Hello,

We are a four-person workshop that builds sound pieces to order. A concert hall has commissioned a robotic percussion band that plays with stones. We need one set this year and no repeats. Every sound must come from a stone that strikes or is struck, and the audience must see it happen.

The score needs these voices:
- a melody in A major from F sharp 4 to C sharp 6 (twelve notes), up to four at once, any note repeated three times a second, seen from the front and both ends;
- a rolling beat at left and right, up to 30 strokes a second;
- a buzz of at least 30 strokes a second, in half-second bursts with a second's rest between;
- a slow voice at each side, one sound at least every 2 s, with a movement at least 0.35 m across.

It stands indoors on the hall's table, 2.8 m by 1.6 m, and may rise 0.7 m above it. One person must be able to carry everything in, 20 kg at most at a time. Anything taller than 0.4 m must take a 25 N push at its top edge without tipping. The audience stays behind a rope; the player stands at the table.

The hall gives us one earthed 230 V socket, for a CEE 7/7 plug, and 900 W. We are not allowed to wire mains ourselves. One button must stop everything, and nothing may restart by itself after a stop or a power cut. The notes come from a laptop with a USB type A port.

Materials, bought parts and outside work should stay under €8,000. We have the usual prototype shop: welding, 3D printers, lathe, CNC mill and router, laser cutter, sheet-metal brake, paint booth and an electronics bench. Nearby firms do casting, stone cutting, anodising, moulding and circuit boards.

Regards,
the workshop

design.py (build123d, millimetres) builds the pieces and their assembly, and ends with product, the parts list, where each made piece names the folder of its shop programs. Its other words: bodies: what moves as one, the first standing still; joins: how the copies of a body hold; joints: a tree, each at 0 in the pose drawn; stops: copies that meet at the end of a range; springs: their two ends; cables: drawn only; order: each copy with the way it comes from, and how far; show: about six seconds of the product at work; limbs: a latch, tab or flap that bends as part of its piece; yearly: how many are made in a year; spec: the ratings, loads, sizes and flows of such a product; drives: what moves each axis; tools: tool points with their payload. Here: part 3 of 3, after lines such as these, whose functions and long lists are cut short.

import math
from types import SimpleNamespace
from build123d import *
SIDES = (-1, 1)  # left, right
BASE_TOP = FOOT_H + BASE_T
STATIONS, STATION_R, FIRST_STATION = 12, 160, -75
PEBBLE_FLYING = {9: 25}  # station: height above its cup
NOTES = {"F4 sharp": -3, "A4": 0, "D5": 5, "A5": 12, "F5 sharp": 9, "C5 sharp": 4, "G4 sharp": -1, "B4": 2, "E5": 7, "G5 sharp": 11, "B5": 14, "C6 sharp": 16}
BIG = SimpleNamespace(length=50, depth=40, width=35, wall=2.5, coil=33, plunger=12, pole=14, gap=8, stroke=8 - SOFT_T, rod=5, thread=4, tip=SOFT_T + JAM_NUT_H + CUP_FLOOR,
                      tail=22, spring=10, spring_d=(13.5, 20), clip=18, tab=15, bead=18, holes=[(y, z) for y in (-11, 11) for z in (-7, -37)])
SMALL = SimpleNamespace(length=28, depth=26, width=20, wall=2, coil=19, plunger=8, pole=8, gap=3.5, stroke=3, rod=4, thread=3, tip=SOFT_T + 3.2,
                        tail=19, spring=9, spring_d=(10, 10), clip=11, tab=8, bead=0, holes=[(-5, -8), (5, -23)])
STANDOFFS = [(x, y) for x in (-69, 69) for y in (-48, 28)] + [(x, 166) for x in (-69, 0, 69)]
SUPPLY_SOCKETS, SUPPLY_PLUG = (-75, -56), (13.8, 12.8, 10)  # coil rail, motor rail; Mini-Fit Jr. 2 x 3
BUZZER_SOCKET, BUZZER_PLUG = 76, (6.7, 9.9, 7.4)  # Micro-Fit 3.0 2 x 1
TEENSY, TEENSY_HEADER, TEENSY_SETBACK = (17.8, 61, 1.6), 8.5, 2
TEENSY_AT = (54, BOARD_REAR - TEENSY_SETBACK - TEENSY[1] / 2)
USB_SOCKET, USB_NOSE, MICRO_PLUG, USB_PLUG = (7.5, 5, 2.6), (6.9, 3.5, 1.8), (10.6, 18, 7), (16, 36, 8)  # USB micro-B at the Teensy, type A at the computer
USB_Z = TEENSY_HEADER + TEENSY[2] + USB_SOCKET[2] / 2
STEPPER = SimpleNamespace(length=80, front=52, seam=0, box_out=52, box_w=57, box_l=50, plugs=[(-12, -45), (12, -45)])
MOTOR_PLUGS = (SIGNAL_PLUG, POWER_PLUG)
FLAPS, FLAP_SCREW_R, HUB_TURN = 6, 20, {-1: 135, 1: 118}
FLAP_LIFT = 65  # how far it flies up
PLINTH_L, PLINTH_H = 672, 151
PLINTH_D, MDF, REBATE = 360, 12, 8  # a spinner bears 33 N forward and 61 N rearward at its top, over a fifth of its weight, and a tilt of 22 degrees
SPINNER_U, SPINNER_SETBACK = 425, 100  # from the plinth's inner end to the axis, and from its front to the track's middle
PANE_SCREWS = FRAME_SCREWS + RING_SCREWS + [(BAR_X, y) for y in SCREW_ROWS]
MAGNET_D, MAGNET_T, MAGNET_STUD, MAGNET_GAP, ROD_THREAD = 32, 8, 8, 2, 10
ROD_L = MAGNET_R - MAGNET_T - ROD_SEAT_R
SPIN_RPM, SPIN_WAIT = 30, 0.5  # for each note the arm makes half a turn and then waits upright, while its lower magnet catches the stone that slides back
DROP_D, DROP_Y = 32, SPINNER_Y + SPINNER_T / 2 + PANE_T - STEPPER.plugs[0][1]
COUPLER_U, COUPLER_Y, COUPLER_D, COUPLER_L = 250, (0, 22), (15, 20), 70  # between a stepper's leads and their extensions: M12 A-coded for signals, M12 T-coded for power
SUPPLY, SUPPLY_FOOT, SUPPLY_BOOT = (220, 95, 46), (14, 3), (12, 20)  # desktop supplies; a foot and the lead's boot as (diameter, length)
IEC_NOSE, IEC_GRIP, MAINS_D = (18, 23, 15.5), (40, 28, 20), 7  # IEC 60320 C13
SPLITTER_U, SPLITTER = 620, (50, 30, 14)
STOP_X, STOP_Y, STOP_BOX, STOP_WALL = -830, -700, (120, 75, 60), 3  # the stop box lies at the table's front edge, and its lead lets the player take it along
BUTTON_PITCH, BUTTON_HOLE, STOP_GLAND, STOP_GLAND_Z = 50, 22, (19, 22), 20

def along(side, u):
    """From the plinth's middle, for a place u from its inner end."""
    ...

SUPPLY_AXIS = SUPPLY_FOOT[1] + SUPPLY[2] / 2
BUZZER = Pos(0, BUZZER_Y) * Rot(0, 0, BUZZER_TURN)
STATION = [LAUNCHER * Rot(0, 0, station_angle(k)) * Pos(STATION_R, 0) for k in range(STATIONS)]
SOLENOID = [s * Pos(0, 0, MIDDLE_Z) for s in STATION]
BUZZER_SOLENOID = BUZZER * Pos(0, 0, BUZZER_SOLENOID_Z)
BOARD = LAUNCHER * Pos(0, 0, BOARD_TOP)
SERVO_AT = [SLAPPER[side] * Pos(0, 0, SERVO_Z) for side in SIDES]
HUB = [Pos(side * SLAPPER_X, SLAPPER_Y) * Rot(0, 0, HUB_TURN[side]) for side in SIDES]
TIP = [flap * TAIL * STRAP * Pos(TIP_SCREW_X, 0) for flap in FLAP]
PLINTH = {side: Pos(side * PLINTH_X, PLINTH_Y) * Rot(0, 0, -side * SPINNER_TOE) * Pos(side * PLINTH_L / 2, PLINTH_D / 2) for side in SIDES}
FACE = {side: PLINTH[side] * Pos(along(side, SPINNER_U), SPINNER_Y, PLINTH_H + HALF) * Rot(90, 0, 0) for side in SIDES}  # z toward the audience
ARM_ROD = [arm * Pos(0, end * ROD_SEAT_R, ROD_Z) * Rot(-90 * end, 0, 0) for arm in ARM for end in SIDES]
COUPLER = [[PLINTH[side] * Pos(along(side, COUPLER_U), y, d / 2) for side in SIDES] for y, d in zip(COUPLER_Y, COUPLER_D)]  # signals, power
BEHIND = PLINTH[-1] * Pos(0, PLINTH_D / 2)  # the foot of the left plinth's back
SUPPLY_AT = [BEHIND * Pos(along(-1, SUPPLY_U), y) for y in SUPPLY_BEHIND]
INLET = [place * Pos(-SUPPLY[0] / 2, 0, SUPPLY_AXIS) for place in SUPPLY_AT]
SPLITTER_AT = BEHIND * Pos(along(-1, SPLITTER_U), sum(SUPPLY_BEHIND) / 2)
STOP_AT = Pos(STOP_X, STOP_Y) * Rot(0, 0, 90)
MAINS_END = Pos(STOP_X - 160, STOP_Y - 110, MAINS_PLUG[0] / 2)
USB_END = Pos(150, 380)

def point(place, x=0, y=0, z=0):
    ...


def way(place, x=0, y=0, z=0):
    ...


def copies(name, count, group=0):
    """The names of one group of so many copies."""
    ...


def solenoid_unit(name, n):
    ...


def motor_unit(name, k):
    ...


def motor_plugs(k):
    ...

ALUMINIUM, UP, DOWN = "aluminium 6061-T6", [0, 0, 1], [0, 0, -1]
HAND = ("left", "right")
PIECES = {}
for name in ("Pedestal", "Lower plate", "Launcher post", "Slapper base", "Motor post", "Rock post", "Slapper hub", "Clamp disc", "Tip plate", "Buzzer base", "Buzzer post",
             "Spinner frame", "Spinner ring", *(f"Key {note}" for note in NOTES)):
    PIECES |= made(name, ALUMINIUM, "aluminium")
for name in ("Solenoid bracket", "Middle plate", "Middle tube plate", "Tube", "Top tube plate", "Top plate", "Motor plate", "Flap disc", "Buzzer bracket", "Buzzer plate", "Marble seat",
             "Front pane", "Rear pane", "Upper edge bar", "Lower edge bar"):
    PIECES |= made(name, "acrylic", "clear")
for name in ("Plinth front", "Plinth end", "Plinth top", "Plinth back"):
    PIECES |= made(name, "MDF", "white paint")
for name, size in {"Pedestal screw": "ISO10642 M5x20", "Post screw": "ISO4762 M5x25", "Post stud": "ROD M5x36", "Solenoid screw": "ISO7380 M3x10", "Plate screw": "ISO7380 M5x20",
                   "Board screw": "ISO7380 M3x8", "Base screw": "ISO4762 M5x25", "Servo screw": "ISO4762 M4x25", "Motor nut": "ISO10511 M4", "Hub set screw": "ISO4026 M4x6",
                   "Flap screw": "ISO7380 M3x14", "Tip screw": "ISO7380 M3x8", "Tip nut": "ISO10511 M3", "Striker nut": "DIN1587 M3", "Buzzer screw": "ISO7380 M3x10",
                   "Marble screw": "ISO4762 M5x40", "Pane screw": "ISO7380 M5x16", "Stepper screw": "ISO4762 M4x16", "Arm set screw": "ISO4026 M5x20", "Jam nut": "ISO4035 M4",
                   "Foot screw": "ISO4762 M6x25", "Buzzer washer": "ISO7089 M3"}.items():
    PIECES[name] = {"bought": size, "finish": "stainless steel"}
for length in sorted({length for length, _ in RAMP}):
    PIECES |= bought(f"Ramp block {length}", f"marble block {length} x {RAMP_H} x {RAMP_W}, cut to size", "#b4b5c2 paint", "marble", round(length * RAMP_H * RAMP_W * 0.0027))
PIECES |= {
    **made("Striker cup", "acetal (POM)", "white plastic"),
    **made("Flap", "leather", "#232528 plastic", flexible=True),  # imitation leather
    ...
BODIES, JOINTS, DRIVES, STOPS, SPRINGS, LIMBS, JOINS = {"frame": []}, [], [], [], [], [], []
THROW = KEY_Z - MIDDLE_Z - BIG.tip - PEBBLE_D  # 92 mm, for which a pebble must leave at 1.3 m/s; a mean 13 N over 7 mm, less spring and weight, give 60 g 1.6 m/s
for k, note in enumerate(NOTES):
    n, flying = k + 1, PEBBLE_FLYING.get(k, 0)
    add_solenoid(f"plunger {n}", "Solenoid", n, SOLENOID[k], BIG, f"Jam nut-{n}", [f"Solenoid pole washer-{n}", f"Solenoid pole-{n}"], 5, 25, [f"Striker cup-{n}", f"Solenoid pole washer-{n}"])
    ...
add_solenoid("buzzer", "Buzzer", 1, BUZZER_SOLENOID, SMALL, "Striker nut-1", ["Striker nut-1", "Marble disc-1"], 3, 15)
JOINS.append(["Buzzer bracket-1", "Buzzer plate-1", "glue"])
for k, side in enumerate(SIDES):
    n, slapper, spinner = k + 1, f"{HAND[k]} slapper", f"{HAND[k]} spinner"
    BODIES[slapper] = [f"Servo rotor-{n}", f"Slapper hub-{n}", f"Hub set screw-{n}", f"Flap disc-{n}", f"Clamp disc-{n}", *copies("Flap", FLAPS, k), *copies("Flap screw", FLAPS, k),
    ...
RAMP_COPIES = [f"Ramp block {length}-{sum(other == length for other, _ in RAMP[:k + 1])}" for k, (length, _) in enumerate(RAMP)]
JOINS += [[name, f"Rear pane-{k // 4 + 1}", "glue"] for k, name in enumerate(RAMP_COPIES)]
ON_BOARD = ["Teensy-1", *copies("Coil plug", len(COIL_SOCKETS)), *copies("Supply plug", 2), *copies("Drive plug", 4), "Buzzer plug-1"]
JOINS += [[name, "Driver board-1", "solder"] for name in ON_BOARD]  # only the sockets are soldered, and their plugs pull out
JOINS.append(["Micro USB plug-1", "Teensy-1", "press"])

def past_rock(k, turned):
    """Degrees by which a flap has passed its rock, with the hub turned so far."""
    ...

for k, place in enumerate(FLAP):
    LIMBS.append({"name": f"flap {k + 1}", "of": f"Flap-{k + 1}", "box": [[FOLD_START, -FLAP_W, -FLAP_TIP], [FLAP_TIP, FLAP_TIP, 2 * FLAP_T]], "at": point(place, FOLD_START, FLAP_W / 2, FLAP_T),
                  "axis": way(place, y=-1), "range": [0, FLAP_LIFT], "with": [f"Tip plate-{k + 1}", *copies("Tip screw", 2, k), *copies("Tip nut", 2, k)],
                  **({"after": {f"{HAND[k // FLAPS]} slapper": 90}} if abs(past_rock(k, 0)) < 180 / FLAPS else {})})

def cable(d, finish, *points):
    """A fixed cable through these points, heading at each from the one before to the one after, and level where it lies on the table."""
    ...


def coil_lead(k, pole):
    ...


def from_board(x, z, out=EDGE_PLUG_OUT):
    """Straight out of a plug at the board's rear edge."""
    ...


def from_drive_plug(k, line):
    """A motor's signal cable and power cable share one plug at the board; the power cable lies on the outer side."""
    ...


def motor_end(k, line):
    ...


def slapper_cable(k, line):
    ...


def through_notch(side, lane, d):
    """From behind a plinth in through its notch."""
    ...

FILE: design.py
def spinner_extension(k, line):
    (x, d, start), side = from_drive_plug(1 + k, line), SIDES[k]
    foot = PLINTH[side]
    return cable(d, "white plastic", *start, [x + side * 25, 300 - 12 * line, d / 2], [side * 220, 350 - 12 * line, d / 2],
                 point(foot, along(side, -15), PLINTH_D / 2 + 65 - 10 * line, d / 2), *through_notch(side, 5 - 10 * line, d), point(foot, along(side, 110), COUPLER_Y[line] + 8, d / 2 + 2),
                 *[point(COUPLER[line][k], -side * (COUPLER_L / 2 + run)) for run in (30, 0)])


def spinner_lead(k, line):
    side = SIDES[k]
    foot, drop = PLINTH[side], along(side, SPINNER_U) - math.copysign(5, STEPPER.plugs[line][0])
    return cable(MOTOR_PLUGS[line].cable, "black rubber", *[point(COUPLER[line][k], side * (COUPLER_L / 2 + run)) for run in (0, 40)], point(foot, drop - side * 16, DROP_Y, 65),
                 point(foot, drop, DROP_Y, PLINTH_H - MDF - 10), point(foot, drop, DROP_Y, PLINTH_H + 20), *motor_end(2 + k, line))


def supply_cable(k):
    x, boot = SUPPLY_SOCKETS[k], SUPPLY[0] / 2 + SUPPLY_BOOT[1]
    return cable(6, ("#e8843c plastic", "black rubber")[k], *from_board(x, SUPPLY_PLUG[2] / 2), [x - 25, 305 + 30 * k, 18], [-230, 375 + 90 * k, 3], [-470 - 20 * k, 400 + 145 * k, 3],
                 point(SUPPLY_AT[k], boot + 110, 0, 8), *[point(SUPPLY_AT[k], boot + run, 0, SUPPLY_AXIS) for run in (20, 10, 0)])


def buzzer_lead(pole):
    apart = 1.7 * pole
    return cable(1.6, "black rubber", point(BUZZER_SOLENOID, 0, SMALL.coil / 2, -12 - apart), point(BUZZER_SOLENOID, 0, 22, -14 - apart), point(BUZZER, 8, 45, BASE_TOP + 14 + apart), [18, -405, 24 + apart], [40, -370, 18 + apart],
                 [60, -325, 38 + apart], [90, -200, 0.8 + apart], [128, -90, 0.8 + apart], [134, 10, 0.8 + apart], [130, 180, 0.8 + apart], [108, 232, 12 + apart],
                 *from_board(BUZZER_SOCKET, BUZZER_PLUG[2] / 2 + 3 * (pole - 0.5))[::-1])


def mains_leads():
    """Three-core and sheathed: from the wall plug through the stop box, round the left plinth's outer end, and by a Y joint to both supplies."""
    gland, floor, middle = STOP_BOX[0] / 2 + STOP_GLAND[1], MAINS_D / 2, SPLITTER[2] / 2
    into, out_of = ([point(STOP_AT, side * (gland + run), 0, STOP_GLAND_Z) for run in (0, 5, 10)] for side in SIDES)
    past_plinth = [point(PLINTH[-1], along(-1, PLINTH_L + 90), y, floor) for y in (-PLINTH_D / 2 - 60, PLINTH_D / 2 + 80)]
    return [cable(MAINS_D, "black rubber", *into, [STOP_X - 45, STOP_Y - 140, 12], *[point(MAINS_END, run) for run in (40, 20, 0)]),
            cable(MAINS_D, "black rubber", *out_of, [STOP_X - 90, STOP_Y + 190, floor], *past_plinth, *[point(SPLITTER_AT, -SPLITTER[0] / 2 - run, 0, middle) for run in (20, 10, 0)]),
            *[cable(MAINS_D, "black rubber", *[point(SPLITTER_AT, SPLITTER[0] / 2 + run, side * MAINS_D, middle) for run in (0, 5, 10)], *[point(inlet, -IEC_GRIP[0] - run) for run in (10, 5, 0)])
              for side, inlet in zip(SIDES, INLET)]]


# The electrics:
#   mains, 230 V 3.3 A: earthed plug -> stop box (fuse, two-pole no-volt release switch) -> two closed supplies. The stop button, or a loss of mains, drops the switch and cuts
#       every drive; freeing the button starts nothing until the start button is pressed
#   coil rail, 24 V 15 A, limited by its supply: orange cable -> driver board -> 13 channels of resettable fuse, MOSFET and flyback diode -> a pair of leads to each coil
#       launcher coils: 3.1 A a pulse, 10% duty and four at once at most; left on, a coil trips its 1.1 A fuse
#       buzzer coil: 1 A a pulse, 6 ms at 40 Hz in bursts that fill 0.4 of the time at most, so 10% duty and 0.31 A rms; left on, it trips its 0.35 A fuse
#   motor rail, 24 V 15 A, limited by its supply: black cable -> driver board -> a 4 A resettable fuse and a 4 mm cable to each motor's built-in drive (at peak 2 x 4 A and 2 x 3 A)
#   signals, a 6 mm cable to each drive: step, direction and enable from the Teensy through 5 V buffers; the encoder's index and the drive's fault back to the Teensy; no motor has a brake
#   homing: the shaft's flat clocks each hub to its encoder; after every start each motor creeps to its index, and the player counts flaps and magnets from there
#   logic, 5 V 0.3 A: the computer's USB lead, and a regulator on the coil rail, each through a diode of its own, so that nothing flows back into the computer.
#       The Teensy watches both rails: when one drops, or a drive reports a fault, it takes the enable away, stops firing and waits for the computer to start it again
CABLES = [*[coil_lead(k, pole) for k in range(STATIONS) for pole in (0, 1)], *[buzzer_lead(pole) for pole in (0, 1)],
          *[run(k, line) for run in (slapper_cable, spinner_extension, spinner_lead) for k in (0, 1) for line in (0, 1)], *[supply_cable(k) for k in (0, 1)], *mains_leads(),
          cable(3.5, "black rubber", *from_board(TEENSY_AT[0], USB_Z, MICRO_PLUG[1] - TEENSY_SETBACK), [90, 275, 22], point(USB_END, 0, -50, USB_PLUG[2] / 2 + 6), point(USB_END, 0, -USB_PLUG[1] / 2, USB_PLUG[2] / 2))]


# ---------------------------------------------------------------- order of assembly
def put(names, come_from=None, travel=40, **more):
    return {"put": [names] if isinstance(names, str) else names, **({"from": come_from, "travel": travel} if come_from else {}), **more}


def group(name, steps, come_from, travel):
    return [{"group": name, "steps": steps}, put(f"@{name}", come_from, travel)]


def launcher_steps():
    steps = [put("Lower plate-1"), put(copies("Launcher post", 3), UP), put(copies("Post screw", 3), DOWN), put(copies("Post stud", 3), UP), put(copies("Standoff", len(STANDOFFS)), DOWN),
             *group("board", [put("Driver board-1"), put(ON_BOARD, UP)], DOWN, 60), put(copies("Board screw", len(STANDOFFS)), DOWN), put("Pedestal-1", DOWN, 60), put(copies("Pedestal screw", 3), UP)]
    # The deck is built upside down: each solenoid stands on its frame's flat top, which squares its bracket while the cement sets; tab and pocket then find each other from 1.3 mm off
    deck = [put("Middle plate-1")]
    for k, place in enumerate(STATION):
        inward = way(place, x=-1)
        *body, plunger, spring = solenoid_unit("Solenoid", k + 1)
        striker = [put(body), *group(f"plunger {k + 1}", [put([plunger, spring]), put(f"Solenoid pole washer-{k + 1}", UP)], DOWN, 90), put(f"Solenoid rest washer-{k + 1}", UP), put(f"Jam nut-{k + 1}", UP), put(f"Striker cup-{k + 1}", UP), put(f"Solenoid bracket-{k + 1}", inward), put(copies("Solenoid screw", 4, k), inward)]
        deck += group(f"station {k + 1}", striker, DOWN, 130)
    steps += [*group("deck", deck, UP, 130), put("Middle tube plate-1", UP), put(copies("Launcher post", 3, 1), UP), put(copies("Tube", STATIONS), UP, 110),
              put(copies("Pebble", STATIONS), UP, 110), put("Top tube plate-1", UP), put("Top plate-1", UP), put(copies("Plate screw", 3), UP), put([f"Key {note}-1" for note in NOTES], UP),
              put(copies("Key cord", 2 * STATIONS), in_place="tied"), put("Micro USB plug-1", way(BOARD, y=1))]
    return steps

def slapper_steps(k):
    n, place = k + 1, SERVO_AT[k]
    motor = [put(motor_unit("Servo", k)), *[put(plate, UP) for plate in copies("Motor plate", 2, k)], put(copies("Servo screw", 4, k), UP), put(copies("Motor nut", 4, k), DOWN, 120),
             put(f"Slapper hub-{n}", UP), put(f"Hub set screw-{n}", way(HUB[k], x=1))]
    steps = [put(f"Slapper base-{n}"), put(copies("Motor post", 3, k) + copies("Rock post", 3, k), UP), put(copies("Base screw", 3, k) + copies("Base screw", 3, 2 + k), DOWN),
             *group(f"servo {n}", motor, UP, 130), put(copies("Plate screw", 3, n), UP), put(motor_plugs(k), way(place, x=-1)), put(f"Flap disc-{n}", UP)]
    for f in range(k * FLAPS, n * FLAPS):
        under = way(TIP[f], z=-1)
        steps += group(f"flap {f + 1}", [put(f"Flap-{f + 1}"), put(copies("Tip screw", 2, f), way(TIP[f], z=1), 15), put(f"Tip plate-{f + 1}", under, 15), put(copies("Tip nut", 2, f), under, 15)], UP, 110)
    return steps + [put(f"Clamp disc-{n}", UP), put(copies("Flap screw", FLAPS, k), UP), put(f"{HAND[k].title()} rock-1", UP, 100)]


def buzzer_steps():
    behind = way(BUZZER, x=-1)
    striker = [put(solenoid_unit("Buzzer", 1)), put("Buzzer rest washer-1", UP), put("Striker nut-1", UP), put("Buzzer bracket-1", behind), put(copies("Buzzer washer", 2), behind), put(copies("Buzzer screw", 2), behind),
               put("Buzzer plate-1", UP)]
    return [put("Buzzer base-1"), put(copies("Buzzer post", 3), UP), put(copies("Base screw", 3, 4), DOWN), *group("striker", striker, UP, 80), put("Marble seat-1", UP),
            put("Marble disc-1", UP), put(copies("Marble washer", 3), UP), put(copies("Marble screw", 3), UP, 50)]


def spinner_steps(k):
    n, side = k + 1, SIDES[k]
    front, back, screws = way(FACE[side], z=1), way(FACE[side], z=-1), len(PANE_SCREWS)
    arm = [put(f"Arm hub-{n}"), *[put(f"{name}-{2 * k + j + 1}", way(ARM_ROD[2 * k + j], z=1)) for name in ("Arm rod", "Pot magnet") for j in (0, 1)]]
    wheel = [put(f"Rear pane-{n}"), put(motor_unit("Stepper", k), back), put(copies("Stepper screw", 4, k), front), put(copies("Motor nut", 4, 2 + k), back, 90), put(motor_plugs(2 + k), DOWN),
             *group(f"arm {n}", arm, front, 40), put(f"Arm set screw-{n}", way(FACE[side], x=1)), put([f"Spinner frame-{n}", f"Spinner ring-{n}", f"Upper edge bar-{n}", f"Lower edge bar-{n}"], front, 50),
             put(copies("Pane screw", screws, 2 * k), back), *[put(name, front, 50) for name in RAMP_COPIES[4 * k:4 * n]], put(copies("Hematite", 2, k), front),
             put(f"Front pane-{n}", front), put(copies("Pane screw", screws, 2 * k + 1), front)]
    return [put(f"Plinth front-{n}"), put(copies("Plinth end", 2, k), back), put(f"Plinth back-{n}", back), put(f"Plinth top-{n}", UP),
            *group(f"wheel {n}", wheel, UP, 60), put(copies("Foot washer", 2, k), DOWN, 150), put(copies("Foot screw", 2, k), DOWN, 150)]


ORDER = [*launcher_steps(), *group("left slapper", slapper_steps(0), UP, 300), *group("right slapper", slapper_steps(1), UP, 300), *group("buzzer", buzzer_steps(), UP, 300),
         put(copies("Signal coupler", 2) + copies("Lead coupler", 2), UP), *group("left spinner", spinner_steps(0), UP, 300), *group("right spinner", spinner_steps(1), UP, 300),
         put(copies("Power supply", 2), UP, 60), put(copies("Inlet plug", 2), way(BEHIND, x=-1)), put(["Stop box-1", "Stop button-1", "Start button-1"], UP, 100),
         put(["Lead splitter-1", "Mains plug-1", "USB plug-1"], UP)]

# ---------------------------------------------------------------- show
TUNE = ["C5 sharp", "A4", "B4", "D5", "E5", "F5 sharp", "A5", "G5 sharp", "B5", "C6 sharp", "G4 sharp", "F4 sharp"]
BEAT, HUB_STEP, BRUSH = 0.25, 30, 14  # seconds; degrees a beat; a flap's lift while it passes the rock
BUZZ_HZ, BUZZ_PULSE, BUZZ_STROKES = 40, 0.006, 10  # one burst to each throw of the spinners: the coil is on for 4% of the time
STONE_FLIGHT = (0, 0, 10, 30, 45, 80, 140, 175, 100, 60, 25, 0, 0)  # a stone's swing at even steps of the arm's half turn: upper track, marble, lower track
SPIN_TIME = 60 / SPIN_RPM / 2
BEATS = 2 * len(TUNE)
BARS = round(BEATS * BEAT / (SPIN_TIME + SPIN_WAIT))


def flap_lift(k, turned):
    return BRUSH if -50 < past_rock(k, turned) < 40 else FLAP_LIFT


def score():
    parts = {joint["name"]: [(0, 0)] for joint in JOINTS + LIMBS}
    for k, height in PEBBLE_FLYING.items():
        parts[f"pebble {k + 1}"].append((BEAT, -height))
    for b, note in enumerate(TUNE):
        k = list(NOTES).index(note)
        for beat, up in enumerate((0, 1, 0), 2 * b):
            parts[f"plunger {k + 1}"].append((beat * BEAT, BIG.stroke * up))
            parts[f"pebble {k + 1}"].append((beat * BEAT, (THROW - BIG.stroke) * up - PEBBLE_FLYING.get(k, 0)))
    for k in range(2 * FLAPS):
        parts[f"flap {k + 1}"] += [(beat * BEAT, flap_lift(k, beat * HUB_STEP)) for beat in range(1, BEATS + 1)]
    for hand in HAND:
        parts[f"{hand} slapper"].append((BEATS * BEAT, BEATS * HUB_STEP))
    for bar in range(BARS):
        start = bar * (SPIN_TIME + SPIN_WAIT)
        for hand in HAND:
            parts[f"{hand} spinner"] += [(start, 180 * bar), (start + SPIN_TIME, 180 * (bar + 1))]
            parts[f"{hand} {('upper', 'lower')[bar % 2]} stone"] += [(start + SPIN_TIME * step / (len(STONE_FLIGHT) - 1), swing) for step, swing in enumerate(STONE_FLIGHT)]
        for stroke in range(BUZZ_STROKES):
            parts["buzzer"] += [(start + SPIN_TIME + stroke / BUZZ_HZ + step * BUZZ_PULSE, SMALL.stroke * up) for step, up in enumerate((0, 1, 0))]
    return parts


def position(part, time):
    for (t0, a), (t1, b) in zip(part, part[1:]):
        if t0 < time <= t1:
            return round(a + (b - a) * (time - t0) / (t1 - t0), 2)
    return part[-1][1] if time else 0


def show():
    parts = score()
    times = sorted({round(time, 6) for part in parts.values() for time, _ in part})
    return [{"move": {name: position(part, t1) for name, part in parts.items() if position(part, t1) != position(part, t0)}, "seconds": round(t1 - t0, 6), "steady": True}
            for t0, t1 in zip(times, times[1:])]


product = {
    "name": "A robotic percussion installation",
    "yearly": 1,
    "pieces": PIECES,
    "bodies": BODIES,
    "joins": JOINS,
    "joints": JOINTS,
    "drives": DRIVES,
    "tools": [*[{"on": f"Striker cup-{k + 1}", "at": point(s, z=BIG.tip), "payload_kg": 0.006} for k, s in enumerate(SOLENOID)],
              *[{"on": f"Pot magnet-{2 * k + 2}", "at": point(ARM_ROD[2 * k + 1], z=ROD_L + MAGNET_T), "payload_kg": 0.013} for k in (0, 1)]],
    "stops": STOPS,
    "springs": SPRINGS,
    "limbs": LIMBS,
    "cables": CABLES,
    "order": ORDER,
    "show": show(),
    "spec": {"grams": 57000, "volts": 230, "watts": 760},  # my estimate, with plinths and supplies
}
